We lease production machines to small electronics assemblers, who glue magnets, coils and lenses into housings.
We need a floor-standing, camera-guided jet dispenser with two work stations, to place with them under a framework order.

1. Volume is 200 machines a year. The price aim is EUR 15,000 each, complete and ready to run, with at most EUR 15,000 of one-off tooling.
2. The operator loads one station by hand while the other is dispensed. A load is at least 35 loose parts, up to 11.5 mm across and lying at any angle. Loading height is 800 to 1,050 mm.
3. Working travel is 500 mm across, 300 mm front to back and 100 mm upright, with 500 mm/s in the level directions. Dots land within 0.1 mm of the place found by the camera.
4. The head carries 5 kg of tools, and each station 10 kg.
5. The valve shoots at least 250 dots a second without touching the part. It uses our customers' 55 ml syringes at 4 bar and 0.3 mm nozzles.
6. Sites offer one 220 V, 10 A socket and air at 0.6 MPa. Continuous draw is at most 1,700 W. Rooms reach 35 °C.
7. Floor space is 1,150 mm wide and 1,050 mm deep, and height 1,850 mm, not counting screen, keyboard and their support. Mass is at most 300 kg. Machines come back and go out again, so two people must be able to roll one over a level floor.
8. Emergency stop and lockable isolator follow IEC 60204-1. Hands are near the stations all shift, so a stop must take the drive force away at once.
9. One fitter services the machine on site. Greasing and sensor changes must not need an axis taken out, and the axes should share spares.
10. The maker is a medium-sized machine builder with machining, sheet metal, welding and coating. Its suppliers cast, forge, mould, extrude, grind, print and make circuit boards.

**Design reasoning**

**What the axes must push**

Jetting puts no force on the work, so the loads are weight and acceleration. I size for 10 m/s². The head with 5 kg of tools comes to about 12 kg, so it needs 120 N. A table with its 10 kg comes to about 14.5 kg and needs 145 N. Upright, about 7 kg hangs on the drive: 69 N at rest, and 139 N when it rises at 10 m/s².

**Two tables under a fixed bridge**

One wide table for both pallets fails at once, because it moves while the operator loads. A travelling bridge over two fixed stations would work, but it moves about 34 kg front to back and sweeps its posts past the hands. I fix the bridge and give each station its own table.

The tables stand 270 mm apart. Camera and nozzle sit 74 mm apart on the head. The outermost nests are 378 mm apart, so both tools reach every nest with 378 + 74 = 452 mm of the 500. At the front end of its travel a table ends at y = 290 mm, and the syringe's ring begins at about 328. The operator therefore loads in front of the head, not under it.

**Drives below a flat deck**

Bellows over the table drives would need room to fold, and the saddle stops only 16 mm from each end plate. Instead the drives lie under the deck. Each saddle has two 8 mm blades that rise through 11 mm slots, and a flush lid fills the deck between the slots. The pallet's top comes to 941 mm.

**One screw axis, used three times**

A toothed belt is cheaper than a screw, but its stretch and pitch error fall between where the camera looks and where the dot lands. A C5 ground screw errs by about 0.02 mm over 300 mm. I take 16 x 10 screws; 3,000 rpm gives 500 mm/s.

- **X:** the load needs 120 N x 10 mm / (2π x 0.9) = 0.21 N m, and the screw's inertia about 0.19 more. A 200 W motor would do. I take 400 W and 1.27 N m, since X serves both stations and hardly rests.
- **Y:** the load needs 0.26 N m and the screw about 0.12, against 0.64 N m from 200 W.

X can push 2,130 N at peak. The bearing block's foot sits 36 mm below the screw, so it sees 77 N m. Four M5 screws at about 5.5 kN each clamp it with 22 kN. The 40 mm foot bears on 38 mm between its bevels, so it lifts at 22 kN x 38 / 6 = 139 N m; one only as long as the 19 mm bearing housing would lift at 62.

Nut housing, bearing block, coupling, flag, sensors and buffers are the same on all three axes, which keeps the fitter's box small.

The beam spans 656 mm. Counting only its 7 mm back wall (I = 7 x 124³ / 12), 120 N at the middle bends it by less than 0.01 mm.

**A head that folds back over the beam**

With motor, coupling and screw in one line, the head would reach about 1,440 mm. The shelf's lip hangs at 1,396, so the head would strike it. The 100 W motor hangs behind the screw instead, above the X carriage, and drives a 12 x 5 screw through a 1:1 belt. It gives 340 N, and three times that at peak, against 139 for the load and about 170 for the turning parts. A ball screw runs back when power goes, so the motor has a 0.32 N m brake; the load asks 69 N x 5 mm / 2π = 0.055.

**Valve, camera and pallet**

A needle on a pressure timer must come down to each part, so I buy a pneumatic jet valve rated at 300 dots a second. Dots 0.3 mm apart then make a line at 90 mm/s. The camera looks down through a coaxial light, and its bracket slides on two pins for focus.

Each pallet holds 42 parts in 13 mm nests. Corner blocks catch it roughly, then two pins hold it with 0.05 mm of play.

**Frame and the 300 kg**

The cabinet is welded from 40 x 40 and 40 x 60 mm tube. Welding warps it, so only four pads are faced, in one plane, and they carry the base plate. That plate is 780 x 670 x 20 mm: 28 kg in 6061, 82 kg in steel. The machine is estimated at 250 kg, so steel would take it to about 304.

Four castors of 120 kg hang 4 mm clear of the floor while the machine stands on its levelling feet. Even three of them carry 300 kg.

**Two dies and no moulds**

At 200 a year the tooling limit rules out castings and mouldings for the larger pieces. Only the X beam and the Y bed get extrusion dies, for about 310 m of section a year; a beam from solid would start as an 18 kg billet. Posts, saddles and blocks are milled from 6061, with most holes reachable from a few sides. Panels are DC01, laser cut, bent and powder coated, so flanges carry the stiffness and inserts the threads. Trays and pallets are milled from phenolic sheet.

**Power, stop and leads**

Drives take 5 A, the computer 1.2, the 24 V supply 0.8 and the screen 0.1: 7.1 A x 220 V = 1,560 W.

The stop button opens two channels into a safety relay. The relay removes the torque of all four drives, drops their contactor and closes brake and valve, while the computer stays on. The isolator sits 640 mm above the floor.

A sealed cabinet would need a cooler. About 350 W of heat in 0.02 m³/s of air gives 350 / (1,200 x 0.02) = 15 K, so with a 120 mm fan it is 50 °C inside in a 35 °C room. Whether drives, computer and supply bear that is to be checked.

Leads and air for the head rise behind the right post and cross in a cable chain on top of the beam. Short loops from a connector panel reach the tools, except the camera, whose lead runs through in one piece.

**Assembly and service**

The frame is welded, faced, skinned and coated. The wired electrical panel, the base plate, both table units and the deck follow. The bridge is built on the bench, stands through the deck on one hole and one slot, and is bolted from below. Head, tools, computer, hood, console and screen come last.

For greasing, four screws free a deck lid. It is 129 mm wide and slides out under the table, through the 132 mm between the blades. Hatches at the rear open the table motors.

**Check against the brief**

- **Price:** not costed. Bent sheet, two dies and shared axis parts serve it. The tooling and the guards for the open front are not costed either; all must be before release. Until it has those guards the machine isn't ready to run, so that part of the need is missed.
- **Loading:** met in number and height, 42 parts a load against 35, at 941 mm within 800 to 1,050. Round nests take parts at any angle; that the camera finds them is to be tested. Loading one station while the other is dispensed is missed until the front has its guards, with circuits that stop one station alone.
- **Travel and speed:** met, 500 x 300 x 100 mm and 500 mm/s. All nests are reached, but not the outer 21 mm of the left pallet's rim.
- **Dots within 0.1 mm:** to be tested. An 11.5 mm part lies loose in its 13 mm nest, so the table must accelerate gently between picture and dots, or the part shifts.
- **5 kg and 10 kg:** met. The sums above cover the thrust. On Z, 139 N about 110 mm ahead of the rails puts 139 x 110 / (2 x 40) = 191 N on a block rated at 2.8 kN.
- **Dot rate, syringe and nozzle:** met by rating, 300 dots a second against 250, with a 55 ml syringe, a 4 bar regulator and a 0.3 mm bore; to be tested with each adhesive.
- **Supply:** met, 1,560 W continuous against 1,700, with all motors at their full 900 W, which the axes don't ask. The air set takes the 0.6 MPa. Peaks can touch 14 A, so the 10 A breaker must be tested. So must cooling at 35 °C.
- **Space:** about 1,000 x 910 x 1,650 mm over feet, knobs and handles, but without the front's guards. The light curtains must stand far enough ahead for a table to stop before a hand gets there; whether the 140 mm of depth still free allows it is to be checked.
- **Mass:** about 250 kg by estimate; to be weighed. Rolling by two people is to be tested.
- **Stop and isolator:** met in layout; stopping distance to be tested.
- **Service:** met on the tables. On X the cover strip must slide out from behind the head, which is to be tested. On Z the cover must rise 68 mm to clear the slide's ribs, but the shelf stops it after 54. The shelf must end ahead of the head or come off first; the way past the tools is then to be tested. One type of sensor serves all four axes. X, Y1 and Y2 also share bearings, couplings and buffers, but X has its own motor, screw and rails.

Weak spots, of which only the one at the front doors is settled:

- The front is open, so a hand can reach a moving table or the head. No machine may be released until each station has a light curtain that takes the torque from whatever moves there, and screens keep a loading hand from the head and from the other table while these work on. The one before the head must open for syringe changes, and then stop all four drives. Besides the curtains' distance, their circuits have to be worked out: the one safety relay takes the torque of all four drives, while a curtain must stop its own station and let the other work on. The model still has the open front, without these light curtains and screens.
- Over a pallet the nozzle lands before Z's lower buffer acts, so the job must limit the depth. The motion card still needs a lower limit that no job can pass.
- X's buffers have 4 mm to give, and a full-speed hit asks an estimated 3. Try it with the motor still pushing; if it asks more, fit stiffer buffers.
- The front doors have no lock, so a screwed guard covers the electrical panel.
- Swung back and turned far, the screen can touch the hood. The swivel block's stop groove must be shortened to prevent it.

design.py (build123d, millimetres) builds the pieces and their assembly, and ends with product, the parts list, where each made piece names the folder of its shop programs. Its other words: bodies: what moves as one, the first standing still; joins: how the copies of a body hold; joints: a tree, each at 0 in the pose drawn; stops: copies that meet at the end of a range; couples: gears, screws, belts and cables; cables: drawn only; order: each copy with the way it comes from, and how far; show: about six seconds of the product at work; slings: cloth or cord fast to two bodies; yearly: how many are made in a year; spec: the ratings, loads, sizes and flows of such a product; drives: what moves each axis; tools: tool points with their payload; unit: two parts of one bought reducer or screw. Part 1 of 6:

FILE: design.py
"""Two-station vision jet dispenser: a fixed bridge with X carriage and Z slide over two Y tables, on a steel cabinet."""

import itertools
import math
from collections import defaultdict

from build123d import *


UP, DOWN, LEFT, RIGHT, FRONT, BACK = (0, 0, 1), (0, 0, -1), (-1, 0, 0), (1, 0, 0), (0, -1, 0), (0, 1, 0)
CUT = Mode.SUBTRACT
STANDING = (Align.CENTER, Align.CENTER, Align.MIN)
HANGING = (Align.CENTER, Align.CENTER, Align.MAX)


def pm(half, middle=0):
    """Two places, half to each side of a middle."""
    return (middle - half, middle + half)


def grid(*axes):
    """All points that the given x, y and z values make."""
    return list(itertools.product(*[a if isinstance(a, (tuple, list)) else (a,) for a in axes]))


def row(pitch, count, middle=0):
    """Evenly spaced places about a middle."""
    return [middle + pitch * (k - (count - 1) / 2) for k in range(count)]


# ---- Metric screws, ISO 261 and ISO 273
PITCH = {3: 0.5, 4: 0.7, 5: 0.8, 6: 1, 8: 1.25, 10: 1.5, 16: 2}
TAP_DRILL = {3: 2.5, 4: 3.3, 5: 4.2, 6: 5, 8: 6.8, 10: 8.5}
CLEAR = {3: 3.4, 4: 4.5, 5: 5.5, 6: 6.6, 8: 9, 10: 11, 16: 18}
LOOSE = {3: 4, 4: 5, 5: 7, 6: 8}  # holes that meet across bends or welds
COUNTERBORE = {3: 6.5, 4: 8, 5: 10, 6: 11, 8: 15, 10: 18}
DOWEL_D, DOWEL_L, DOWEL_HOLE = 5, 16, 9
LOCATOR_L, LOCATOR_HEAD, LOCATOR_NOSE, LOCATOR_PLAY, LOCATOR_SLOT = 25, 8, 3.5, 0.05, 9  # bullet-nose pins; of a pair, one enters a hole and one a slot
COUNTERSINK = 2.24  # ISO 10642, times the thread
CLINCH_HOLE, STUD_HOLE, STANDOFF_HOLE = {3: 4.2, 4: 5.4, 5: 6.4}, 5, 4.2
RIVET_NUT_HOLE, RIVET_NUT_HEAD = {3: 5, 5: 7}, {3: 0.8, 5: 1}
LEAD_IN = 0.5

# ---- Cabinet
WIDTH, DEPTH, HEIGHT = 950, 790, 1650
SILL_Z, DECK_Z = 120, 900
SKIN, DECK_T = 1.5, 3
HALF = WIDTH / 2
INNER = HALF - SKIN
SKIN_TOP = DECK_Z - DECK_T
TUBE, TUBE_WALL, TUBE_R, HEADER_H, HEADER_Z = 40, 2, 3, 60, 730
LEG_X, LEG_Y, LEG_L = INNER - TUBE / 2, (TUBE / 2, DEPTH - SKIN - TUBE / 2), 773
SPAN, SIDE_SPAN = 2 * LEG_X - TUBE, LEG_Y[1] - LEG_Y[0] - TUBE
FLOOR_Z, FLOOR_FRONT, FLOOR_LAP = SILL_Z + TUBE, 24, 16
SIDE_FLANGE, BACK_FLANGE = 36, 56
FOOT_PLATE, FOOT_PLATE_T, FOOT_PLATE_END = 178, 8, 95
CASTOR_AT, CASTOR_PITCH = 85, (80, 60)
CASTOR_HOLES = grid(pm(CASTOR_PITCH[0] / 2, CASTOR_AT), pm(CASTOR_PITCH[1] / 2, CASTOR_AT), 0)
BEARER_Y, BEARER_TOP = (150, 585), 781
PAD, PAD_STOCK, PAD_X = (60, 28, 12), 3, 280
LUG, LUG_Z, LUG_PITCH = (12, 16, 94), 838, 72
PANEL_RAIL = (6, 30)
RECESS_Y, RECESS_Z, RECESS = 550, 352, (80, 230, 204)
GLAND_AT, GLAND_HOLE = (38, RECESS[1] / 2, -21), 20.5
ISOLATOR_AT, ISOLATOR_PITCH, ISOLATOR_DEEP = (HALF, 715, 640), 36, 30  # above the 600 of IEC 60204-1
AIR_SET_AT = (RECESS[0], -70, 25)
PLUG_AT = (-300, 850)
FAN_Y, FAN_Z, FAN_PITCH, FAN_GUARD_WIRE = 330, 478, 105, 1.6
GRILLE_RINGS, GRILLE_SLOT, GRILLE_SPOKE = (19, 28, 37, 46, 55), 5, 5
VENT, VENT_PITCH, VENT_COUNT, VENT_Z = (80, 6), (110, 16), (6, 5), 600
HATCH, HATCH_OPENING, HATCH_Z, HATCH_SCREWS = (220, 102), (180, 88), 843, grid(pm(100), pm(35))  # behind each Y motor

# ---- Doors
DOOR_T, DOOR_DEEP, DOOR_LIP, DOOR_GAP, DOOR_HEEL = 1.2, 20, 10, 3, 20
FRONT_OPENING = (SPAN / 2, FLOOR_Z, HEADER_Z)  # half width, bottom, top
REAR_OPENING = (385, 960, 1548)
PULL_X, PULL_CUTOUT = 55, (38, 104)
LOCK_X, LOCK_CUTOUT, TONGUE_L = 48, (26, 90), 45
MULLION, MULLION_WALL, MULLION_R, MULLION_SETBACK = (30, 15), 1.5, 2, DOOR_DEEP + 0.5
MULLION_Y = DEPTH - MULLION_SETBACK - MULLION[1] / 2
BUSH_D, BUSH_L, BUSH_FLANGE, BUSH_FLANGE_T, BUSH_PLAY = 8, 5, 13, 1.5, 0.3
CATCH_X, CATCH_PITCH, CATCH_SETBACK = 40, 35, 7.5
CATCH_HOLES_X = [x for middle in pm(CATCH_X) for x in pm(CATCH_PITCH / 2, middle)]

# ---- Console
CONSOLE = [(0, 900), (-18, 900), (-74, 824), (-74, 786), (0, 786)]  # y, z of its outer skin
CONSOLE_SLOPE = math.degrees(math.atan2(CONSOLE[1][1] - CONSOLE[2][1], CONSOLE[1][0] - CONSOLE[2][0]))
CONSOLE_FACE = Pos(0, (CONSOLE[1][0] + CONSOLE[2][0]) / 2, (CONSOLE[1][1] + CONSOLE[2][1]) / 2) * Rot(CONSOLE_SLOPE, 0, 0)
METER_X, KNOB_X, BUTTON_X, STOP_X = -68, 15, row(62, 4, 190), 365
METER_CUTOUT, KNOB_HOLE, BUTTON_HOLE, STOP_HOLE = 31, 28.5, 19.2, 22.3

# ---- Hood
HOOD_Y, PILLAR_T, PILLAR_DEEP = 292, 38, 200
PILLAR_X = HALF - PILLAR_T
CANOPY_Y, CANOPY_Z, CANOPY_R = 50, 1505, 20
WALL_FOOT_Y, HOOD_REVEAL = (500, 740), 38
HOOD_SIDE_SCREWS = grid(pm(HALF - 20), (535, 705), DECK_Z)
HOOD_REAR_SCREWS = grid(row(215, 4), DEPTH - 47, DECK_Z)
PILLAR_FOOT, PILLAR_SCREWS = (PILLAR_T - 2 * SKIN, 40, 8), grid(pm(HALF - PILLAR_T / 2), HOOD_Y + 28, DECK_Z)
SHELF_Y, SHELF_DEEP, SHELF_Z, SHELF_LIP = 405, 170, 1420, 24
SHELF_SCREW_Y, SHELF_SCREW_DROP = pm(55), 14
RIB_Y, RIB, LAMP_PITCH = (170, 480), (44, 22), 580  # the lamp hangs on the front rib and shines past the shelf
PILLAR_HOLE, PILLAR_HOLE_D = (322, 968), 40  # straight through pillar and wall, for the monitor's leads with their plugs
CONTROLLER_AT = (385, 345)
DUCT_X, DUCT, DUCT_PITCH = 417, (50, 40, 510), 20
DUCT_SCREW_Z = pm(9 * DUCT_PITCH, DUCT[2] / 2)

# ---- Screw axes X, Y1 and Y2; x runs along the screw toward the motor, z from the screw toward the carriage
X_STROKE, Y_STROKE, AXIS_LEAD, AXIS_SPARE = 500, 300, 10, 156
X_LENGTH, Y_LENGTH = X_STROKE + AXIS_SPARE, Y_STROKE + AXIS_SPARE
BED_HALF, CHANNEL_HALF, RIB_OUT = 62, 31, 53
SEAT_Z, SHOULDER_Z, CHANNEL_Z, BED_Z, BEAM_BACK = -7, -5, -36, -46, -87
BEAM_WALL, BEAM_BOSS = 7, 20
RAIL_Y, RAIL_W, RAIL_PITCH, RAIL_SHORT = 42, 15, 60, 6
BLOCK_X, BLOCK_PITCH = 31, 26
CARRIAGE_HALF, CARRIAGE_Z = 62, (21, 33)
BLOCK_HOLES = [(x + dx, y + dy, CARRIAGE_Z[1]) for x, y in grid(pm(BLOCK_X), pm(RAIL_Y)) for dx, dy in grid(pm(BLOCK_PITCH / 2), pm(BLOCK_PITCH / 2))]
HOUSING_X, HOUSING_HALF, HOUSING_Z = (-55, -9), 24, -20
HOUSING_HOLES = grid((-31, -16), pm(18))
NUT_D, NUT_CIRCLE, NUT_FLANGE_T = 28, 38, 10
FLAG_X = sum(HOUSING_X) / 2
SHOULDER_BACK, JOURNAL_L, DRIVE_END_L = 72, 36, 15  # the screw's shoulder lies so far from the bed's end
BEARING_W, BEARING_LIP, BEARING_BLOCK_T, BEARING_BLOCK_TOP = 8, 3.2, 19, 19
BEARING_BLOCK_HALF, BEARING_BLOCK_STEP, BEARING_BLOCK_FOOT, BEARING_BLOCK_BEVEL, BEARING_BLOCK_PLAY = 20, -20, 40, 1, 0.06
BEARING_BLOCK_SCREWS, BEARING_BLOCK_PIN = grid(pm(14.5, BEARING_BLOCK_FOOT / 2), pm(25.5)), 30
FIXED_BEARING, FLOATING_BEARING = (12, 28, 8), (10, 26, 8)  # 7001 and 6000: bore, outside, width
CAP, CAP_T, CAP_BORE, CAP_PITCH = 38, 3, 22, 28
SPACER_L, LOCK_NUT_L = 7, 8
END_PLATE_T, IDLE_PLATE_T, END_PLATE_TOP = 12, 15, 38
MOTOR_SPIGOT, MOTOR_CIRCLE, MOTOR_POCKET = 50, 70, 62  # 60 mm servo flange
BUFFER_L, BUFFER_AT = 14, (pm(RAIL_Y), 27)
BED_END_SCREWS, BEAM_END_SCREWS = grid(pm(RAIL_Y), -34), grid(pm(47), -34) + grid(pm(52), -77)
END_DOWELS = grid(pm(20), -41)
BED_SCREWS, BED_DOWELS = grid((-170, -90, 100, 200), pm(22)), grid((-125, 200), 0)  # between the bearers, where they are reached from the cabinet
KEY_HOLE, KEY_HOLE_AT = 7, (Y_LENGTH / 2 - 29.5, -11)  # under the clamp screw of a Y coupling
SENSOR_PITCH, SENSOR_HOME, LEAD_HOLE, LEAD_HOLE_BACK = 19, 40, 14, 80
FLAG, FLAG_T, FLAG_HOLES = (20, 19, 9), 1, grid(pm(5), 14, 0)
SENSOR_BEAM, LIMIT_OVER = 9, 1  # the beam over a sensor's base; a limit trips so far past the stroke, and the buffer meets 1 later

# ---- Bridge
BRIDGE_Y, POST_T, X_AXIS_Z = 523, 35, 1122
STRIP_Z, STRIP_HALF, STRIP_T, LID_LIP = 38, 38, 3, 13
X_AXIS_Y = BRIDGE_Y + STRIP_Z
BRIDGE_BACK, BRIDGE_TOP = X_AXIS_Y - BEAM_BACK, X_AXIS_Z + BED_HALF + SKIN
POST_X = X_LENGTH / 2 + POST_T / 2
POST_SCREWS, POST_PIN = (18, -67), -25
POST_CLIP_X, POST_CLIP_Z = 10, (960, 1030)  # cable clips behind the right post
POST_SPARE_HOLE = -82
LID_SCREWS = grid(row(180, 4, 30), BED_HALF, -22)
CLEAT, CLEAT_SCREW_Y, STRIP_SCREW_Y = (10, 56, 10), 10, 21
X_CARRIAGE_HALF, X_RIB_Y, X_RIB_W, X_RIB_TOP, X_RIB_SCREW_X = 60.5, 44, 10, 41, 42

# ---- Base plate, deck and tables
BASE_HALF, BASE_Y, BASE_T = 390, (60, 730), 20
BASE_Z = BEARER_TOP + PAD[2] + BASE_T
Y_AXIS_Y, Y_AXIS_Z = 350, BASE_Z - BED_Z
TABLE_X, TABLE_Y = (-150, 120), (368, 295)
BLADE_Y, BLADE, BLADE_TOP_SCREW = 70, (100, 8, 24), 43
SLOT = (Y_STROKE + BLADE[0] + 20, 11)
AXIS_LID, AXIS_LID_R, AXIS_LID_GAP = (2 * BLADE_Y - SLOT[1], Y_LENGTH + 2 * IDLE_PLATE_T), 10, 0.5  # flush between a table's two slots
AXIS_LID_SCREW_IN, AXIS_LID_SCREW_Y = END_PLATE_T / 2, 33
TABLE, TRAY, PALLET = (230, 180, 12), (222, 172, 10), (193, 143, 15)
PALLET_BEVEL, PALLET_GROOVE, PALLET_PINS, PALLET_PIN_PROUD = 2.5, (70, 8), grid(pm(80), 0), 6
TABLE_Z = Y_AXIS_Z + CARRIAGE_Z[0] + BLADE[2]
CORNER_L, CORNER_W, CORNER_T, CORNER_HOLES = 52, 14, 10, [(38, 7), (7, 38)]
CORNERS = [Pos(sx * TRAY[0] / 2, sy * TRAY[1] / 2) * Rot(0, 0, turn) for sx, sy, turn in ((-1, -1, 0), (1, -1, 90), (1, 1, 180), (-1, 1, 270))]
TRAY_HOLES = [tuple((corner * Pos(*hole)).position)[:2] for corner in CORNERS for hole in CORNER_HOLES]
NEST_D, NEST_DEEP, NEST_PITCH, NEST_COUNT = 13, 2, 18, (7, 6)
DECK_SPACERS, DECK_SPACER_D, DECK_SPACER_THREAD = grid((-330, -15, 330), (80, 450)) + [(-15, 665)], 14, 12
BRIDGE_CABLE_HOLE, BIG_GROMMET = (365, 690), 60
DECK_CABLE_HOLES, DUCT_HOLE_D = [(412, 385), (DUCT_X, DEPTH - SKIN - DUCT[1] / 2)], 30
Y_CABLE_HOLES, Y_CABLE_HOLE_D = [(x + 80, 645) for x in TABLE_X], 40
MOTOR_CLIPS, MONITOR_CLIP = grid((265, 150, 20), 680), (350, 470)  # screws of the cable clips under the base plate

# ---- Head; its origin is the middle of the Z base's lower rear edge
HEAD_X, HEAD_Z, HEAD_HALF, HEAD_H = -118, 1040, 50, 302
HEAD_FRONT, HEAD_BACK, HEAD_STEP = -58, 74, 152
Z_STROKE, Z_DOWN, Z_LEAD = 100, 58, 5  # the nozzle comes down to 1 over the pallet
Z_BASE_HALF, Z_BASE_T, Z_BASE_H, Z_SEAT_Y = HEAD_HALF - SKIN, 10, 258, -9
HEAD_SHIFT = Z_BASE_HALF - CARRIAGE_HALF  # flush with its saddle's left end, since the nozzle is on its right
X_SADDLE_X = HEAD_X - HEAD_SHIFT
Z_SCREW_Y, Z_BLOCK_FRONT, Z_FOOT_T, Z_TOP_BLOCK = -31, -55, 12, 230
Z_BLOCK_SCREW_X, Z_BLOCK_DOWEL_X = 40, 22
Z_RAIL_X, Z_RAIL_W, Z_RAIL_L, Z_RAIL_PITCH = 30, 12, 200, 25
Z_RAIL_Z = (Z_FOOT_T + Z_TOP_BLOCK) / 2
Z_FIXED_BEARING, Z_FLOATING_BEARING = (10, 26, 8), (8, 22, 7)  # 7000 and 608
Z_NUT_D, Z_NUT_CIRCLE, Z_NUT_FLANGE_T, Z_NUT_CHANNEL = 24, 32, 8, 34
Z_JOURNAL_L, Z_DRIVE_END_L, SHAFT_FLAT = 34, 20, 0.5
SLIDE_HALF, SLIDE_L, SLIDE_Y, SLIDE_RIB_W, SLIDE_RIB_L = 45, 86, (-51, -22), 10, 40
SLIDE_Z = Z_RAIL_Z - Z_STROKE / 2 + Z_DOWN
Z_BLOCK_Z = 20
Z_BLOCK_HOLES = [(x + dx, SLIDE_Y[0], z + dz) for x, z in grid(pm(Z_RAIL_X), pm(Z_BLOCK_Z)) for dx, dz in grid(pm(10), pm(7.5))]
Z_SENSOR_AT, Z_BUFFER_AT, Z_LEAD_HOLE = (28, -42), (-30, -36), (41, 225)
Z_SINK, Z_SENSOR_POCKET, Z_OVERRUN = 4, (10, 15), 7  # sensors and nut lie sunk, so that a buffer can give 5 after the 2 of free overrun
Z_NUT_Z = SLIDE_L / 2 - Z_SINK
BELT_CENTRES, PULLEY_TEETH, BELT_PITCH, PULLEY_Z = 60, 30, 3, Z_TOP_BLOCK + BEARING_LIP + Z_JOURNAL_L
Z_MOTOR_Y, Z_MOTOR_SPIGOT, Z_MOTOR_CIRCLE = Z_SCREW_Y + BELT_CENTRES, 30, 46  # 40 mm servo flange
MOTOR_PLATE, MOTOR_PLATE_SCREWS = (92, 76, 8), grid((-38, -24, 24, 38), -Z_BASE_T / 2)
COVER_SCREW_Y, COVER_SCREW_Z = -4.5, (60, 200, 218)
BACK_SCREW_Y, BACK_SCREW_Z, BACK_FLANGE_W, BACK_WINDOW = HEAD_BACK - 11, (170, 205), 17, 226
HEAD_OPENING, HEAD_LID, HEAD_LID_SCREWS = (pm(41), (-44, 56)), (pm(47), (-55, 69)), grid(pm(28), (-50, 63), HEAD_H)  # over the belt drive
PORT_PANEL_Y, PORT_PANEL_W, PORT_PANEL_Z = -20, 76, (173, 271)
AIR_PORTS, PLUG_PORTS, PORT_HOLE = [(77, 252), (106, 252), (77, 222)], [(106, 222), (77, 194), (106, 194)], 12.2

# ---- Cable chain
CHAIN_Y, CHAIN_W, CHAIN_H, CHAIN_PITCH, CHAIN_WALL = 623, 50, 20, 20, 3
CHAIN_BEND_X, CHAIN_LINKS = -288, (26, 7, 8)  # lower run, bend, upper run
CHAIN_BRACKET_T = 2
CHAIN_R = (HEAD_Z + Z_BASE_H - CHAIN_BRACKET_T - BRIDGE_TOP - CHAIN_H) / 2
CHAIN_Z = BRIDGE_TOP + CHAIN_H / 2 + CHAIN_R
CHAIN_ENDS = [CHAIN_BEND_X + CHAIN_PITCH * links for links in CHAIN_LINKS[::2]]
CHAIN_SCREW_Y = 18
CHAIN_BRACKET_SCREWS = grid(-35, (22, 50))

# ---- Tools, from the head's origin
TOOL_Y, TOOL_T, TOOL_Z = -60, 8, (-5, 175)
TOOL_FACE = TOOL_Y - TOOL_T
TOOL_SCREWS, TOOL_DOWELS = grid(pm(Z_RAIL_X), (-36, -10)), grid(pm(Z_RAIL_X), -23)  # x, and z from the slide's middle
TOOL_SPARE_HOLES = grid(19, (84, 114, 144))
TOOL_LINE_Y, CAMERA_X, NOZZLE_X, NOZZLE_Z = -120, -36, 38, -40
CAMERA, CAMERA_Z, LIGHT = 29, 112, (92, 56, 45)
OPTICS_X, OPTICS_Z, OPTICS_T, OPTICS_PAD_W = (-50, -2), (-20, 143), 8, 28
OPTICS_SCREWS, FOCUS_SLOT = grid(-11, (45, 125)), 14
OPTICS_PINS, OPTICS_PIN_PLAY = grid(OPTICS_SCREWS[0][0], (10, 100)), 0.05  # they guide the bracket while it is focused
MOUNT_X, MOUNT_DEEP, MOUNT_Z = (13, 51), 32, (-15, 65)
MOUNT_SCREWS, VALVE_SCREWS = grid(19, (5, 55)), grid(pm(8, NOZZLE_X), 40)
VALVE_DOWELS = grid(NOZZLE_X, (5, 55))  # from tool plate to mount, and from mount to valve
VALVE_TOP, SYRINGE_AHEAD, SYRINGE_D = 116, 55, 25  # from the nozzle's tip
NOZZLE_BORE = 0.3
HOLDER_W, HOLDER_T, HOLDER_SCREWS = 33, 7, grid(pm(8), -11)

# ---- Monitor arm
ARM_X, ARM_Y, ARM_Z, ARM = 505, 339, 1055, (222, 30, 45)
ARM_SCREWS = grid(pm(27, ARM_Y), (1018, 1085, 1115))
BRACKET, BRACKET_Z, BRACKET_LUG_T = (12, 76, 124), 1066, 22
SLEEVE_D, SLEEVE_WALL = 12, 2
PIVOT_D, PIVOT_L, PIVOT_SINK, FRICTION_T = 12, 50, 18, 2.5
PIVOT_POCKET, ARM_WEB, ARM_CLIP_AT = 25, 14, (150, ARM[1] / 2, 38)
MONITOR_TURN, MONITOR_LEAN = -16, 7
SWING_RANGE, SWIVEL_RANGE = (-20, 85), (0, 190)
HEEL_FLAT = (6, 20)  # where the arm's stop faces begin and end beside its pivot
STOP_PIN, STOP_PIN_PROUD, STOP_PIN_R, STOP_GROOVE = (6, 20), 8, 20, (6.5, 6.5)
SWIVEL, SWIVEL_REACH, SWIVEL_SCREWS = (54, 36), 43, grid(pm(9), (9, 27))
POST_W, POST_SHEET, POST_KNEES, POST_TOE, POST_FOOT = 108, 5, (998, 1085, 1145), -116, (pm(170), (-280, -140))
VESA, VESA_UP, POST_UP = 75, 150, 205  # VESA 75, M4; along the post from its upper knee
KEY_TRAY_X, KEY_TRAY_Y, KEY_TRAY_T, KEY_TRAY_LIP = (-212, 248), (-315, -125), 2, 14
KEYBOARD_AT, MOUSE_AT = (-47, -215), (185, -205)
KEY_TRAY_STUDS = grid(pm(140), (-165, -255))

# ---- Electrical panel, seen from the front
PANEL, PANEL_T, PANEL_LIP, PANEL_Y, PANEL_Z = (760, 520), 2, 16, 756, 450
PANEL_SCREWS = grid(pm(365), pm(215))
DRIVE_X, DRIVE_Y, DRIVE_PITCH = row(60, 4, 170), 102, 164
SUPPLY_AT = (-228, DRIVE_Y)
BOARD_AT, BOARD, BOARD_HOLES, STANDOFF_L = (-45, DRIVE_Y), (200, 100, 1.6), grid(row(95, 3), pm(45)), 10
INPUT_SOCKETS = grid(row(11.5, 16), 34)
SENSOR_SOCKETS, CONSOLE_SOCKETS = INPUT_SOCKETS[:11], INPUT_SOCKETS[11:]
SUPPLY_SOCKET, FAN_SOCKET, LAMP_SOCKET, STOP_SOCKET, BRAKE_SOCKET, VALVE_SOCKET, LIGHT_SOCKET = grid([-65, *row(13, 3, -26), *row(26, 3, 39)], -44)
CARD_SOCKET = (0, 2)
DIN_Y, DIN_L, DIN_X = -138, 160, (225, -15, -190)
FILTER_AT, FILTER_PITCH = (110, DIN_Y), 76
DIN_AT = [*grid(DIN_X, DIN_Y), SUPPLY_AT]
DIN_DEVICES = {"Power supply": (40, 125, 117, 3), "Circuit breaker": (36, 82, 76, 2), "Contactor": (45, 78, 88, 4),
               "Safety relay": (22.5, 100, 114, 3), "Terminal block": (104, 70, 50, 16)}  # width, height, depth, poles
PANEL_EARTH, FLOOR_EARTH, BASE_EARTH, CONSOLE_EARTH, HOOD_EARTH_Z = (-290, DIN_Y), (250, 640), (-250, 650), (-200, -45), 1470
COMPUTER_AT, COMPUTER_HOLES = (120, 250), grid(pm(175), pm(110))
TRUNK, TRUNK_WALL, TRUNK_SLOT, TRUNK_PITCH = (40, 60), 1.5, 12, 20
CROSS_TRUNK_L, SIDE_TRUNK_X, FLOOR_TRUNK_Y = 620, 333, 490
SIGNAL_TRUNK, POWER_TRUNK, MAINS_TRUNK = CROSS_TRUNKS = (240, -36, -240)  # signals go on by the left side, power by the right
FLOOR_CLIP_Y, FAN_CLIP_Y, SENSOR_CLIP_Y = row(200, 3, 340), (470, 660), (480, 670)  # for the doors' earths, the fan's leads and those of the Y sensors
GUARD, GUARD_POSTS, GUARD_POST_L = (720, PANEL[1], 3), grid(pm(300), pm(205), 0), 180


# ======== Features that many pieces share; each works on the part that is being built
def facing(point, way):
    """The place at a point whose z looks along way."""
    return Plane(point, x_dir=(0, 1, 0) if way[0] else (1, 0, 0), z_dir=way).location


def across(axis, at):
    """The sketch plane square to an axis: y, z across X; x, z across Y; x, y across Z."""
    return {"X": Plane.YZ.offset(at), "Y": Plane.XZ.offset(-at), "Z": Plane.XY.offset(at)}[axis]


def pull(sketch, axis, span, mode=Mode.ADD):
    """Extrudes a sketch along an axis, from span[0] to span[1]."""
    extrude(across(axis, min(span)) * sketch, amount=abs(span[1] - span[0]), dir={"X": RIGHT, "Y": BACK, "Z": UP}[axis], mode=mode)


def outline(corners):
    """A sketch through corners (u, v) or (u, v, radius)."""
    with BuildSketch() as sketch:
        Polygon(*[c[:2] for c in corners], align=None)
        for u, v, radius in [c for c in corners if len(c) > 2 and c[2]]:
            fillet(sketch.vertices().sort_by_distance((u, v, 0))[0], radius)
    return sketch.sketch


def mirrored(half):
    """The corners of a symmetric outline, from those of its right half."""
    return [*half, *[(-c[0], *c[1:]) for c in reversed(half)]]


def block(x, y, z, r=0, axis="Z", mode=Mode.ADD):
    """A block between pairs of limits, its edges along the axis rounded by r."""
    u, v, span = {"X": (y, z, x), "Y": (x, z, y), "Z": (x, y, z)}[axis]
    pull(outline([(u[0], v[0], r), (u[1], v[0], r), (u[1], v[1], r), (u[0], v[1], r)]), axis, span, mode)


def folded(points, t, axis, span, radius=None):
    """Folded sheet: one skin runs through the points, the metal lies to its left; the inner radius is one thickness unless given."""
    radius, path = radius or t, [Vector(p) for p in points]
    ways = [(b - a).normalized() for a, b in zip(path, path[1:])]
    near, far = [], []
    for point, before, after in zip(path, [ways[0], *ways], [*ways, ways[-1]]):
        turn = before.cross(after).Z
        other = point + Vector(UP).cross(before + after) * (t / (1 + before.dot(after)))
        radii = (0, 0) if abs(turn) < 1e-9 else (radius + t, radius) if turn > 0 else (radius, radius + t)
        near.append((point.X, point.Y, radii[0]))
        far.append((other.X, other.Y, radii[1]))
    pull(outline(near + far[::-1]), axis, span)


def turned(corners, mode=Mode.ADD):
    """Revolves corners (radius, z) about z."""
    revolve(Plane.XZ * outline(corners), axis=Axis.Z, mode=mode)


def boss(points, way, d, length):
    """Cylinders that stand on the points."""
    with Locations(*[facing(p, way) for p in points]):
        Cylinder(d / 2, length, align=STANDING)


def hexagon(flats, span, mode=Mode.ADD):
    with BuildSketch() as sketch:
        RegularPolygon(flats / 2, 6, major_radius=False)
    pull(sketch.sketch, "Z", span, mode)


def drilled(points, way, d, depth):
    """Holes from the points, in a face that looks along way."""
    with Locations(*[facing(p, way) for p in points]):
        Cylinder(d / 2, depth, align=HANGING, mode=CUT)


def tapped(points, way, m, depth):
    """Blind threads, drilled three pitches deeper."""
    drilled(points, way, m, depth)
    drilled(points, way, TAP_DRILL[m], depth + 3 * PITCH[m])


def counterbored(points, way, m, sink, depth):
    drilled(points, way, CLEAR[m], depth)
    drilled(points, way, COUNTERBORE[m], sink)


def dowelled(points, way, depth=DOWEL_HOLE, d=DOWEL_D):
    """Blind holes reamed H7 for ISO 2338 pins."""
    drilled(points, way, d, depth)
    drilled(points, way, d - 0.2, depth + 0.5)


def countersunk(points, way, m, depth):
    """Holes for ISO 10642 screws."""
    drilled(points, way, CLEAR[m], depth)
    with Locations(*[facing(p, way) for p in points]):
        Cone(CLEAR[m] / 2, COUNTERSINK * m / 2, (COUNTERSINK * m - CLEAR[m]) / 2, align=HANGING, mode=CUT)


def seat(point, way, d, depth):
    """A bore H7 with its lead-in."""
    drilled([point], way, d, depth)
    with Locations(facing(point, way)):
        Cone(d / 2, d / 2 + LEAD_IN, LEAD_IN, align=HANGING, mode=CUT)


def slots(points, length, width, turn, axis, span):
    with BuildSketch() as sketch:
        with Locations(*points):
            SlotOverall(length, width, rotation=turn)
    pull(sketch.sketch, axis, span, CUT)


def square(circle, middle=0):
    """The two places, along one axis, of four holes at 45 degrees on a bolt circle."""
    return pm(circle / 2 / math.sqrt(2), middle)


def tube(length, high, axis, wide=TUBE, wall=TUBE_WALL, r=TUBE_R):
    """Rectangular steel tube, EN 10219, about its middle."""
    with BuildSketch() as section:
        RectangleRounded(wide, high, r)
        RectangleRounded(wide - 2 * wall, high - 2 * wall, r - wall, mode=CUT)
    pull(section.sketch, axis, pm(length / 2))


def pivot_x(opening):
    return opening[0] - DOOR_GAP - DOOR_HEEL


def door_height(opening):
    return opening[2] - opening[1] - 2 * DOOR_GAP


def rail_holes(length, pitch=RAIL_PITCH):
    return row(pitch, int((length - 12) // pitch) + 1)


def trunk_holes(length):
    return row(length / 2 - 70, 3)


def sensor_places(stroke):
    """Far limit, home and near limit along a screw axis; the flag's leading edge cuts a limit's beam just past the stroke."""
    far, near = pm(stroke / 2 + LIMIT_OVER + FLAG[0] / 2, FLAG_X)
    return [far, far + SENSOR_HOME, near]


def bearing_block_x(length):
    """Where the fixed bearing's block begins on a bed of this length."""
    return length / 2 - SHOULDER_BACK - BEARING_LIP


# ======== Cabinet
def make_frame_leg():
    with BuildPart() as leg:
        tube(LEG_L, TUBE, "Z")
    return leg.part


def make_cross_tube():
    with BuildPart() as cross:
        tube(SPAN, TUBE, "X")
        drilled([(0, 0, -TUBE / 2)], DOWN, RIVET_NUT_HOLE[5], TUBE_WALL)  # vent for welding; on a bearer it then takes a cable clip
    return cross.part


def make_door_sill():
    with BuildPart() as sill:
        tube(SPAN, TUBE, "X")
        drilled(grid(pm(pivot_x(FRONT_OPENING)), DOOR_DEEP / 2 - TUBE / 2, TUBE / 2), UP, RIVET_NUT_HOLE[5], TUBE_WALL)
    return sill.part


def make_header():
    with BuildPart() as header:
        tube(SPAN, HEADER_H, "X")
        drilled(grid(pm(pivot_x(FRONT_OPENING)), DOOR_DEEP / 2 - TUBE / 2, -HEADER_H / 2), DOWN, RIVET_NUT_HOLE[5], TUBE_WALL)
        drilled(grid(CATCH_HOLES_X, DOOR_DEEP + CATCH_SETBACK - TUBE / 2, -HEADER_H / 2), DOWN, RIVET_NUT_HOLE[3], TUBE_WALL)
    return header.part


def make_lower_side_tube():
    with BuildPart() as side:
        tube(SIDE_SPAN, TUBE, "Y")
        drilled([(0, 0, -TUBE / 2)], DOWN, 6.6, TUBE_WALL)  # vent for welding
    return side.part


def make_upper_side_tube():
    with BuildPart() as side:
        tube(SIDE_SPAN, HEADER_H, "Y")
        drilled([(0, 0, -HEADER_H / 2)], DOWN, 6.6, TUBE_WALL)  # vent for welding
    return side.part


def make_foot_plate():
    """Gusset under a leg, for the levelling foot and the castor."""
    near, far, end = -TUBE / 2, FOOT_PLATE - TUBE / 2, FOOT_PLATE_END + TUBE / 2
    with BuildPart() as plate:
        pull(outline([(near, near, TUBE_R), (far, near, 2), (far, end, 10), (end, far, 10), (near, far, 2)]), "Z", (0, FOOT_PLATE_T))
        drilled([(0, 0, 0)], DOWN, CLEAR[16], FOOT_PLATE_T)
        drilled(CASTOR_HOLES, DOWN, 8, FOOT_PLATE_T)  # M8
    return plate.part


def make_base_pad():
    """The four are faced to one plane after welding."""
    with BuildPart() as pad:
        Box(*PAD, align=STANDING)
        drilled([(0, 0, PAD[2])], UP, 10, PAD[2])  # M10
    return pad.part


def make_console_lug():
    with BuildPart() as lug:
        Box(*LUG)
        drilled(grid(LUG[0] / 2, 0, pm(LUG_PITCH / 2)), RIGHT, 4, LUG[0])  # M4
    return lug.part


def make_panel_rail():
    with BuildPart() as rail:
        Box(SPAN, *PANEL_RAIL)
        drilled(grid(pm(PANEL_SCREWS[-1][0]), -PANEL_RAIL[0] / 2, 0), FRONT, 5, PANEL_RAIL[0])  # M5
    return rail.part


def side_skin(side):
    """A cabinet side with the flange that carries deck and hood; side is -1 on the left."""
    points = [(side * HALF, SILL_Z), (side * HALF, SKIN_TOP), (side * (HALF - SIDE_FLANGE), SKIN_TOP)]
    folded(points[::side], SKIN, "Y", (0, DEPTH))
    drilled([(x, y, SKIN_TOP) for x, y, _ in HOOD_SIDE_SCREWS if x * side > 0], UP, CLINCH_HOLE[5], SKIN)
    drilled([(x, y, SKIN_TOP) for x, y, _ in PILLAR_SCREWS if x * side > 0], UP, LOOSE[5], SKIN)


ISOLATOR_SCREWS = grid(HALF, *[pm(ISOLATOR_PITCH / 2, at) for at in ISOLATOR_AT[1:]])


def make_right_skin():
    with BuildPart() as skin:
        side_skin(1)
        drilled([ISOLATOR_AT], RIGHT, 10, SKIN)
        drilled(ISOLATOR_SCREWS, RIGHT, CLEAR[4], SKIN)
    return skin.part


def make_left_skin():
    with BuildPart() as skin:
        side_skin(-1)
        block((-HALF, -INNER), pm(RECESS[1] / 2, RECESS_Y), pm(RECESS[2] / 2, RECESS_Z), 2, "X", CUT)
        with BuildSketch(Plane((-HALF, FAN_Y, FAN_Z), x_dir=BACK, z_dir=RIGHT)):  # fan grille
            for radius, quarter in grid(GRILLE_RINGS, (0, 90, 180, 270)):
                spoke = math.degrees(math.asin((GRILLE_SPOKE + GRILLE_SLOT) / 2 / radius))
                SlotArc(Edge.make_circle(radius, start_angle=quarter + spoke, end_angle=quarter + 90 - spoke), GRILLE_SLOT)
        extrude(amount=SKIN, mode=CUT)
        drilled(grid(-HALF, pm(FAN_PITCH / 2, FAN_Y), pm(FAN_PITCH / 2, FAN_Z)), LEFT, CLEAR[4], SKIN)
    return skin.part


HATCH_HOLES = [(middle + x, DEPTH, HATCH_Z + z) for middle in TABLE_X for x, z in HATCH_SCREWS]


def make_back_skin():
    flange = REAR_OPENING[0]
    with BuildPart() as skin:
        block(pm(INNER), (DEPTH - SKIN, DEPTH), (SILL_Z, SKIN_TOP - 3 * SKIN))
        folded([(DEPTH, SILL_Z), (DEPTH, SKIN_TOP), (DEPTH - BACK_FLANGE, SKIN_TOP)], SKIN, "X", pm(flange))
        drilled([(x, y, SKIN_TOP) for x, y, _ in HOOD_REAR_SCREWS], UP, CLINCH_HOLE[5], SKIN)
        slots(grid(row(VENT_PITCH[0], VENT_COUNT[0]), row(VENT_PITCH[1], VENT_COUNT[1], VENT_Z)), *VENT, 0, "Y", (DEPTH - SKIN, DEPTH))
        for x in TABLE_X:
            block(pm(HATCH_OPENING[0] / 2, x), (DEPTH - SKIN, DEPTH), pm(HATCH_OPENING[1] / 2, HATCH_Z), 6, "Y", CUT)
        drilled(HATCH_HOLES, BACK, CLINCH_HOLE[4], SKIN)
    return skin.part


def make_motor_hatch():
    with BuildPart() as hatch:
        block(pm(HATCH[0] / 2), pm(HATCH[1] / 2), (0, SKIN), 6)
        drilled([(x, y, 0) for x, y in HATCH_SCREWS], DOWN, LOOSE[4], SKIN)
    return hatch.part


def make_recess_box():
    """Shelters the mains entry and the air set; its mouth lies on x = 0."""
    deep, wide, high = RECESS[0] + SKIN, RECESS[1] / 2 + SKIN, RECESS[2] / 2 + SKIN
    with BuildPart() as box:
        folded([(0, -wide), (deep, -wide), (deep, wide), (0, wide)], SKIN, "Z", pm(high - 2.5 * SKIN))
        folded([(0, -high), (deep, -high), (deep, high), (0, high)], SKIN, "Y", pm(wide - 2.5 * SKIN))
        drilled([GLAND_AT], FRONT, GLAND_HOLE, SKIN)
        drilled([AIR_SET_AT], LEFT, 16, SKIN)
        drilled(grid(RECESS[0], pm(27, AIR_SET_AT[1]), AIR_SET_AT[2]), LEFT, CLINCH_HOLE[5], SKIN)
    return box.part


FLOOR_TRUNK_SCREWS = grid(trunk_holes(CROSS_TRUNK_L), FLOOR_TRUNK_Y, SKIN)


def make_cabinet_floor():
    inside, rear = SPAN / 2 - 4, LEG_Y[1] - TUBE / 2
    with BuildPart() as floor:
        pull(outline(mirrored([(inside - 40, FLOOR_FRONT, 2), (inside - 40, TUBE + 4, 2), (SPAN / 2 + FLOOR_LAP, TUBE + 4, 2), (SPAN / 2 + FLOOR_LAP, rear - 4, 2),
                               (inside, rear - 4, 2), (inside, rear + FLOOR_LAP, 2)])), "Z", (0, SKIN))
        drilled([(COMPUTER_AT[0] + x, COMPUTER_AT[1] + y, SKIN) for x, y in COMPUTER_HOLES], UP, CLINCH_HOLE[5], SKIN)
        drilled([(*FLOOR_EARTH, 0)], DOWN, STUD_HOLE, SKIN)
        drilled(FLOOR_TRUNK_SCREWS, UP, CLINCH_HOLE[4], SKIN)
    return floor.part


def door_pan(opening):
    """A door leaf about the middle of its pivot axis, with a returned flange all round; turned over, it is the other leaf."""
    left, right, top = -DOOR_HEEL, pivot_x(opening) - DOOR_GAP / 2, door_height(opening) / 2
    face, back = pm(DOOR_DEEP / 2)
    relief = 2.5 * DOOR_T
    folded([(back, top - DOOR_LIP), (back, top), (face, top), (face, -top), (back, -top), (back, DOOR_LIP - top)], DOOR_T, "X", (left + relief, right - relief))
    folded([(left + DOOR_LIP, back), (left, back), (left, face), (right, face), (right, back), (right - DOOR_LIP, back)], DOOR_T, "Z", pm(top - DOOR_LIP - 0.5))
    drilled([(0, 0, top)], UP, BUSH_D + BUSH_PLAY, 2 * top)


def make_cabinet_door():
    with BuildPart() as door:
        door_pan(FRONT_OPENING)
        drilled([(-DOOR_HEEL, 0, 0)], LEFT, STUD_HOLE, DOOR_T)  # earth stud
        block(pm(PULL_CUTOUT[0] / 2, pivot_x(FRONT_OPENING) - PULL_X), (-DOOR_DEEP / 2, 0), pm(PULL_CUTOUT[1] / 2), 2, "Y", CUT)
    return door.part


def make_hood_lock_door():
    with BuildPart() as door:
        door_pan(REAR_OPENING)
        block(pm(LOCK_CUTOUT[0] / 2, pivot_x(REAR_OPENING) - LOCK_X), (-DOOR_DEEP / 2, 0), pm(LOCK_CUTOUT[1] / 2), 2, "Y", CUT)
    return door.part


def make_pivot_bush():
    bore = CLEAR[5] / 2
    with BuildPart() as bush:
        turned([(bore, 0), (BUSH_FLANGE / 2, 0), (BUSH_FLANGE / 2, BUSH_FLANGE_T), (BUSH_D / 2, BUSH_FLANGE_T), (BUSH_D / 2, BUSH_L - 0.3), (BUSH_D / 2 - 0.3, BUSH_L), (bore, BUSH_L)])
    return bush.part


def make_console():
    with BuildPart() as console:
        folded(CONSOLE, SKIN, "X", pm(INNER))
        with BuildSketch(Plane(CONSOLE_FACE)):
            with Locations((METER_X, 0)):
                RectangleRounded(METER_CUTOUT, METER_CUTOUT, 1)
            for places, d in (([KNOB_X], KNOB_HOLE), (BUTTON_X, BUTTON_HOLE), ([STOP_X], STOP_HOLE)):
                with Locations(*grid(places, 0)):
                    Circle(d / 2)
        extrude(amount=-SKIN, mode=CUT)
        drilled([(*CONSOLE_EARTH, CONSOLE[-1][1])], DOWN, STUD_HOLE, SKIN)
    return console.part


def make_console_end():
    with BuildPart() as end:
        pull(outline([CONSOLE[0], *[(*corner, 2 * SKIN) for corner in CONSOLE[1:-1]], CONSOLE[-1]]), "X", pm(SKIN / 2))
        drilled(grid(SKIN / 2, -LUG[1] / 2, pm(LUG_PITCH / 2, LUG_Z)), RIGHT, LOOSE[4], SKIN)
    return end.part


def make_deck():
    with BuildPart() as deck:
        block(pm(HALF), (0, DEPTH), (-DECK_T, 0))
        for x in TABLE_X:  # the axis lid fills the opening but for a slot at each side
            block(pm(BLADE_Y + SLOT[1] / 2, x), pm(SLOT[0] / 2, Y_AXIS_Y), (-DECK_T, 0), SLOT[1] / 2, mode=CUT)
            block(pm(AXIS_LID[0] / 2 + AXIS_LID_GAP, x), pm(AXIS_LID[1] / 2 + AXIS_LID_GAP, Y_AXIS_Y), (-DECK_T, 0), AXIS_LID_R + AXIS_LID_GAP, mode=CUT)
        for x in pm(POST_X):  # the bridge stands through the deck
            block(pm(POST_T / 2 + 2, x), (BRIDGE_Y - 2, BRIDGE_BACK + 2), (-DECK_T, 0), 2, mode=CUT)
        drilled([(x, y, 0) for x, y, _ in HOOD_SIDE_SCREWS + HOOD_REAR_SCREWS + PILLAR_SCREWS], UP, LOOSE[5], DECK_T)
        drilled([(x, y, 0) for x, y in DECK_SPACERS], UP, STUD_HOLE, DECK_T)
        drilled([(*BRIDGE_CABLE_HOLE, 0)], UP, BIG_GROMMET, DECK_T)
        for place, d in zip(DECK_CABLE_HOLES, (PILLAR_HOLE_D, DUCT_HOLE_D)):
            drilled([(*place, 0)], UP, d, DECK_T)
    return deck.part


AXIS_LID_SCREWS = grid(pm(AXIS_LID_SCREW_Y), pm(Y_LENGTH / 2 + AXIS_LID_SCREW_IN), 0)


def make_axis_lid():
    """Lies on a Y unit's end plates. Lifted by its own thickness it slides out under the table, between the blades, and bares screw, nipples and sensors."""
    with BuildPart() as lid:
        block(pm(AXIS_LID[0] / 2), pm(AXIS_LID[1] / 2), (-DECK_T, 0), AXIS_LID_R)
        countersunk(AXIS_LID_SCREWS, UP, 3, DECK_T)
    return lid.part


def threaded_spacer(length):
    with BuildPart() as spacer:
        Cylinder(DECK_SPACER_D / 2, length, align=STANDING)
        tapped([(0, 0, length)], UP, 5, DECK_SPACER_THREAD)
        tapped([(0, 0, 0)], DOWN, 5, DECK_SPACER_THREAD)
    return spacer.part


def make_deck_spacer():
    return threaded_spacer(SKIN_TOP - BASE_Z)


def under_beds(*places):
    """The points of the base plate's top under these places of both Y beds."""
    return [(x - side, Y_AXIS_Y + along, 0) for x in TABLE_X for along, side in places]


BRIDGE_PINS = grid(pm(POST_X), X_AXIS_Y - POST_PIN)


def make_base_plate():
    with BuildPart() as plate:
        block(pm(BASE_HALF), BASE_Y, (-BASE_T, 0))
        counterbored(grid(pm(PAD_X), BEARER_Y, 0), UP, 10, 11, BASE_T)
        for places, d in ((BED_SCREWS, CLEAR[6]), (BED_DOWELS, DOWEL_D), ([KEY_HOLE_AT], KEY_HOLE), ([(Y_STROKE / 2 - LEAD_HOLE_BACK, 0)], LEAD_HOLE)):
            drilled(under_beds(*places), UP, d, BASE_T)
        tapped([(x, y, -BASE_T) for x, y in (BASE_EARTH, MONITOR_CLIP, *MOTOR_CLIPS)], DOWN, 5, 10)
        drilled(grid(pm(POST_X), [X_AXIS_Y - z for z in POST_SCREWS], 0), UP, CLEAR[8], BASE_T)
        dowelled([(*BRIDGE_PINS[0], 0)], UP)
        slots(BRIDGE_PINS[1:], LOCATOR_SLOT, DOWEL_D, 0, "Z", (-DOWEL_HOLE, 0))  # squares the bridge and leaves its length free
        drilled([(x, y, 0) for x, y in DECK_SPACERS], UP, CLEAR[6], BASE_T)
        drilled([(x, y, 0) for x, y in Y_CABLE_HOLES], UP, Y_CABLE_HOLE_D, BASE_T)
        block(*[(at - BIG_GROMMET / 2, at + BIG_GROMMET) for at in BRIDGE_CABLE_HOLE], (-BASE_T, 0), 12, mode=CUT)  # way for the bridge's cables
    return plate.part


# ======== Hood
def hood_wall(side):
    """Outer skin with its rear stile and its foot; side is -1 on the left."""
    x = side * HALF
    folded([(x, HOOD_Y), (x, DEPTH), (side * REAR_OPENING[0], DEPTH)][::side], SKIN, "Z", (DECK_Z, HEIGHT))
    block(pm(SKIN, x), (WALL_FOOT_Y[0] - 2, WALL_FOOT_Y[1] + 2), (DECK_Z, DECK_Z + 3 * SKIN), mode=CUT)  # bend reliefs
    folded([(side * (HALF - SIDE_FLANGE), DECK_Z), (x, DECK_Z), (x, DECK_Z + SIDE_FLANGE)][::side], SKIN, "Y", WALL_FOOT_Y)
    drilled([p for p in HOOD_SIDE_SCREWS if p[0] * side > 0], DOWN, LOOSE[5], SKIN)


def make_left_hood_wall():
    with BuildPart() as wall:
        hood_wall(-1)
    return wall.part


def make_right_hood_wall():
    with BuildPart() as wall:
        hood_wall(1)
        drilled([(HALF, y, z) for y, z in ARM_SCREWS], RIGHT, LOOSE[5], SKIN)
        drilled([(HALF, *PILLAR_HOLE)], RIGHT, PILLAR_HOLE_D, SKIN)
        drilled(grid(DUCT_X, DEPTH, [DECK_Z + z for z in DUCT_SCREW_Z]), BACK, 3, SKIN)  # clinch studs M3
        drilled([(DUCT_X, DEPTH, HOOD_EARTH_Z)], BACK, STUD_HOLE, SKIN)
    return wall.part


def pillar(side):
    """The channel that boxes in a wall's front."""
    rear = HOOD_Y + PILLAR_DEEP
    folded([(side * INNER, rear), (side * PILLAR_X, rear), (side * PILLAR_X, HOOD_Y), (side * INNER, HOOD_Y)][::side], SKIN, "Z", (DECK_Z, HEIGHT - SKIN))
    drilled(grid(side * PILLAR_X, [SHELF_Y + y for y in SHELF_SCREW_Y], SHELF_Z - SHELF_SCREW_DROP), (-side, 0, 0), CLINCH_HOLE[5], SKIN)


def make_left_pillar():
    with BuildPart() as part:
        pillar(-1)
    return part.part


def make_right_pillar():
    with BuildPart() as part:
        pillar(1)
        drilled([(PILLAR_X, y, z) for y, z in ARM_SCREWS], LEFT, CLEAR[5], SKIN)
        drilled([(PILLAR_X, *PILLAR_HOLE)], LEFT, PILLAR_HOLE_D, SKIN)
    return part.part


def make_pillar_sleeve():
    """Keeps the arm's screws from crushing the pillar."""
    with BuildPart() as sleeve:
        Cylinder(SLEEVE_D / 2, PILLAR_T - 2 * SKIN, align=STANDING)
        Hole(SLEEVE_D / 2 - SLEEVE_WALL)
    return sleeve.part


def make_pillar_foot():
    """Closes a pillar below, and takes the screw that holds the hood's front down."""
    with BuildPart() as foot:
        block(pm(PILLAR_FOOT[0] / 2), pm(PILLAR_FOOT[1] / 2), (0, PILLAR_FOOT[2]), 2)
        drilled([(0, 0, 0)], DOWN, 5, PILLAR_FOOT[2])  # M5
    return foot.part


def make_fascia():
    with BuildPart() as fascia:
        folded([(-HALF, HOOD_Y), (-HALF, CANOPY_Y), (HALF, CANOPY_Y), (HALF, HOOD_Y)], SKIN, "Z", (0, HEIGHT - CANOPY_Z), CANOPY_R - SKIN)
    return fascia.part


def make_soffit():
    half = [(INNER, CANOPY_Y + SKIN, CANOPY_R - SKIN), (INNER, HOOD_Y), (PILLAR_X, HOOD_Y), (PILLAR_X, CANOPY_Y + PILLAR_T, 3)]
    with BuildPart() as soffit:
        pull(outline(mirrored(half)), "Z", (0, SKIN))
    return soffit.part


def make_roof():
    with BuildPart() as roof:
        pull(outline(mirrored([(INNER, CANOPY_Y + SKIN, CANOPY_R - SKIN), (INNER, DEPTH - SKIN, SKIN)])), "Z", (-SKIN, 0))
    return roof.part


def make_roof_rib():
    """Stiffens the roof; the front one carries the lamp."""
    with BuildPart() as rib:
        folded([(-RIB[0] / 2, RIB[1]), (-RIB[0] / 2, 0), (RIB[0] / 2, 0), (RIB[0] / 2, RIB[1])], SKIN, "X", pm(PILLAR_X - 10))
        drilled(grid(pm(LAMP_PITCH / 2), 0, 0), DOWN, CLINCH_HOLE[3], SKIN)
    return rib.part


def door_pivots(z, way):
    """Holes for the hood doors' pivots, in the flange at z."""
    drilled(grid(pm(pivot_x(REAR_OPENING)), DEPTH - DOOR_DEEP / 2, z), way, RIVET_NUT_HOLE[5], SKIN)


def make_hood_sill():
    half, top, _ = REAR_OPENING
    with BuildPart() as sill:
        folded([(DEPTH - BACK_FLANGE, DECK_Z), (DEPTH, DECK_Z), (DEPTH, top), (DEPTH - HOOD_REVEAL, top)], SKIN, "X", pm(half))
        drilled(HOOD_REAR_SCREWS, DOWN, LOOSE[5], SKIN)
        door_pivots(top, UP)
        drilled([(0, MULLION_Y, top)], UP, 6, SKIN)  # vents the mullion for welding
    return sill.part


def make_hood_lintel():
    half, _, bottom = REAR_OPENING
    with BuildPart() as lintel:
        folded([(DEPTH - HOOD_REVEAL, bottom), (DEPTH, bottom), (DEPTH, HEIGHT)], SKIN, "X", pm(half))
        door_pivots(bottom, DOWN)
        drilled(grid(CATCH_HOLES_X, DEPTH - DOOR_DEEP - CATCH_SETBACK, bottom), DOWN, RIVET_NUT_HOLE[3], SKIN)
    return lintel.part

def make_hood_mullion():
    """Stands between sill and lintel; each door's lock turns its tongue behind it."""
    with BuildPart() as mullion:
        tube(REAR_OPENING[2] - REAR_OPENING[1], MULLION[1], "Z", MULLION[0], MULLION_WALL, MULLION_R)
    return mullion.part


def make_shelf():
    deep = SHELF_DEEP / 2
    with BuildPart() as shelf:
        folded([(deep, -SHELF_LIP), (deep, 0), (-deep, 0), (-deep, -SHELF_LIP)], SKIN, "X", pm(PILLAR_X - 2.5 * SKIN))
        folded([(PILLAR_X, -SHELF_LIP), (PILLAR_X, 0), (-PILLAR_X, 0), (-PILLAR_X, -SHELF_LIP)], SKIN, "Y", pm(deep - 2.5 * SKIN))
        drilled(grid(PILLAR_X, SHELF_SCREW_Y, -SHELF_SCREW_DROP), RIGHT, LOOSE[5], 2 * PILLAR_X)
    return shelf.part


# ======== Screw axes
CHANNEL = [(RIB_OUT, SHOULDER_Z), (CHANNEL_HALF, SHOULDER_Z), (CHANNEL_HALF, CHANNEL_Z)]
BED_SECTION = mirrored([(BED_HALF, BED_Z, 1), (BED_HALF, CHANNEL_Z, 1), (RIB_OUT, CHANNEL_Z, 3), *CHANNEL])
BEAM_SECTION = mirrored([(BED_HALF, BEAM_BACK, 1), (BED_HALF, SHOULDER_Z, 1), *CHANNEL[1:]])
BEAM_HOLLOW = mirrored([(BED_HALF - BEAM_BOSS, BEAM_BACK + BEAM_WALL, 3), (BED_HALF - BEAM_BOSS, BEAM_BACK + BEAM_BOSS, 6),
                        (BED_HALF - BEAM_WALL, BEAM_BACK + BEAM_BOSS, 3), (BED_HALF - BEAM_WALL, BED_Z, 3)])


def axis_bed(length, stroke):
    """What beam and Y bed share: rail seats with their shoulders, and the holes for rails, bearing block, sensors and end dowels."""
    block(pm(length / 2), pm(RAIL_Y + RAIL_W / 2), (SEAT_Z, SHOULDER_Z), mode=CUT)
    tapped(grid(rail_holes(length - RAIL_SHORT), pm(RAIL_Y), SEAT_Z), UP, 4, 8)
    drilled([(bearing_block_x(length) + x, y, CHANNEL_Z) for x, y in BEARING_BLOCK_SCREWS], UP, 5, CHANNEL_Z - BED_Z)  # M5
    drilled([(bearing_block_x(length) + BEARING_BLOCK_PIN, 0, CHANNEL_Z)], UP, DOWEL_D, CHANNEL_Z - BED_Z)
    tapped(grid(sensor_places(stroke), pm(SENSOR_PITCH / 2), CHANNEL_Z), UP, 3, 6)
    drilled([(stroke / 2 - LEAD_HOLE_BACK, 0, CHANNEL_Z)], UP, LEAD_HOLE, CHANNEL_Z - BEAM_BACK)
    for end in (-1, 1):
        dowelled([(end * length / 2, y, z) for y, z in END_DOWELS], (end, 0, 0))


def make_y_bed():
    with BuildPart() as bed:
        pull(outline(BED_SECTION), "X", pm(Y_LENGTH / 2))
        axis_bed(Y_LENGTH, Y_STROKE)
        drilled([(x, y, CHANNEL_Z) for x, y in BED_SCREWS], UP, 6, CHANNEL_Z - BED_Z)  # M6
        drilled([(*KEY_HOLE_AT, CHANNEL_Z)], UP, KEY_HOLE, CHANNEL_Z - BED_Z)
        drilled([(x, y, CHANNEL_Z) for x, y in BED_DOWELS], UP, DOWEL_D, CHANNEL_Z - BED_Z)
        for end in (-1, 1):
            tapped([(end * Y_LENGTH / 2, y, z) for y, z in BED_END_SCREWS], (end, 0, 0), 6, 14)
    return bed.part


CHAIN_FIXED_SCREWS = grid(CHAIN_ENDS[0] - CHAIN_PITCH / 2, BED_HALF, pm(CHAIN_SCREW_Y, X_AXIS_Y - CHAIN_Y))


def make_x_beam():
    with BuildPart() as beam:
        pull(outline(BEAM_SECTION), "X", pm(X_LENGTH / 2))
        pull(outline(BEAM_HOLLOW), "X", pm(X_LENGTH / 2), CUT)
        axis_bed(X_LENGTH, X_STROKE)
        tapped(LID_SCREWS + CHAIN_FIXED_SCREWS, BACK, 4, 8)
        for end in (-1, 1):
            tapped([(end * X_LENGTH / 2, y, z) for y, z in BEAM_END_SCREWS], (end, 0, 0), 8, 16)
    return beam.part


def axis_end(thick, screws, m, grip):
    """Screws, dowels and buffer threads of a plate that closes a bed; its inner face lies on x = 0, its outer at x = thick."""
    out = (math.copysign(1, thick), 0, 0)
    inward = (-out[0], 0, 0)
    counterbored([(thick, y, z) for y, z in screws], out, m, abs(thick) - grip, abs(thick))
    if abs(thick) > IDLE_PLATE_T:
        dowelled([(0, y, z) for y, z in END_DOWELS], inward)
        tapped(grid(0, *BUFFER_AT), inward, 4, 10)
    else:
        drilled([(0, y, z) for y, z in END_DOWELS], inward, DOWEL_D, abs(thick))
        drilled(grid(0, *BUFFER_AT), inward, 4, abs(thick))  # M4


def motor_face():
    """Register and M5 threads for a 60 mm servo flange."""
    seat((END_PLATE_T, 0, 0), RIGHT, MOTOR_SPIGOT, END_PLATE_T)
    drilled(grid(END_PLATE_T, square(MOTOR_CIRCLE), square(MOTOR_CIRCLE)), RIGHT, 5, END_PLATE_T)


def make_y_motor_plate():
    with BuildPart() as plate:
        block((0, END_PLATE_T), pm(RIB_OUT), (BED_Z + 0.5, END_PLATE_TOP), 3, "X")
        axis_end(END_PLATE_T, BED_END_SCREWS, 6, 8)
        tapped(grid(AXIS_LID_SCREW_IN, pm(AXIS_LID_SCREW_Y), END_PLATE_TOP), UP, 3, 8)
        motor_face()
    return plate.part


def make_y_idle_plate():
    with BuildPart() as plate:
        block((-IDLE_PLATE_T, 0), pm(RIB_OUT), (BED_Z + 0.5, END_PLATE_TOP), 3, "X")
        axis_end(-IDLE_PLATE_T, BED_END_SCREWS, 6, 8)
        tapped(grid(-AXIS_LID_SCREW_IN, pm(AXIS_LID_SCREW_Y), END_PLATE_TOP), UP, 3, 8)
        seat((0, 0, 0), RIGHT, FLOATING_BEARING[1], IDLE_PLATE_T)
    return plate.part


POST_FOOT_Y, CLEAT_Z = BASE_Z - X_AXIS_Z, STRIP_Z - STRIP_T - CLEAT[2] / 2


def bridge_post(side):
    """A post in the X axis's own directions: y is up, z is toward the front."""
    middle = side * POST_T / 2
    block((0, side * POST_T), (POST_FOOT_Y, BED_HALF + SKIN), (BEAM_BACK, STRIP_Z), 1, "X")
    axis_end(side * POST_T, BEAM_END_SCREWS, 8, 22)
    tapped(grid(middle, POST_FOOT_Y, POST_SCREWS), FRONT, 8, 18)
    dowelled([(middle, POST_FOOT_Y, POST_PIN)], FRONT, LOCATOR_L - LOCATOR_HEAD)
    tapped(grid(0, pm(CLEAT_SCREW_Y), CLEAT_Z), (-side, 0, 0), 3, 7)
    tapped([(middle, POST_SPARE_HOLE, STRIP_Z)], UP, 8, 12)  # for a nozzle wiper or a height sensor


def make_left_post():
    with BuildPart() as post:
        bridge_post(-1)
        seat((0, 0, 0), RIGHT, FLOATING_BEARING[1], IDLE_PLATE_T)
    return post.part


POST_CLIP_SCREWS = grid(POST_CLIP_X, [z - X_AXIS_Z for z in POST_CLIP_Z], BEAM_BACK)


def make_right_post():
    with BuildPart() as post:
        bridge_post(1)
        tapped(POST_CLIP_SCREWS, DOWN, 5, 10)
        block((END_PLATE_T, POST_T), pm(MOTOR_POCKET / 2), pm(MOTOR_POCKET / 2), 6, "X", CUT)
        motor_face()
    return post.part
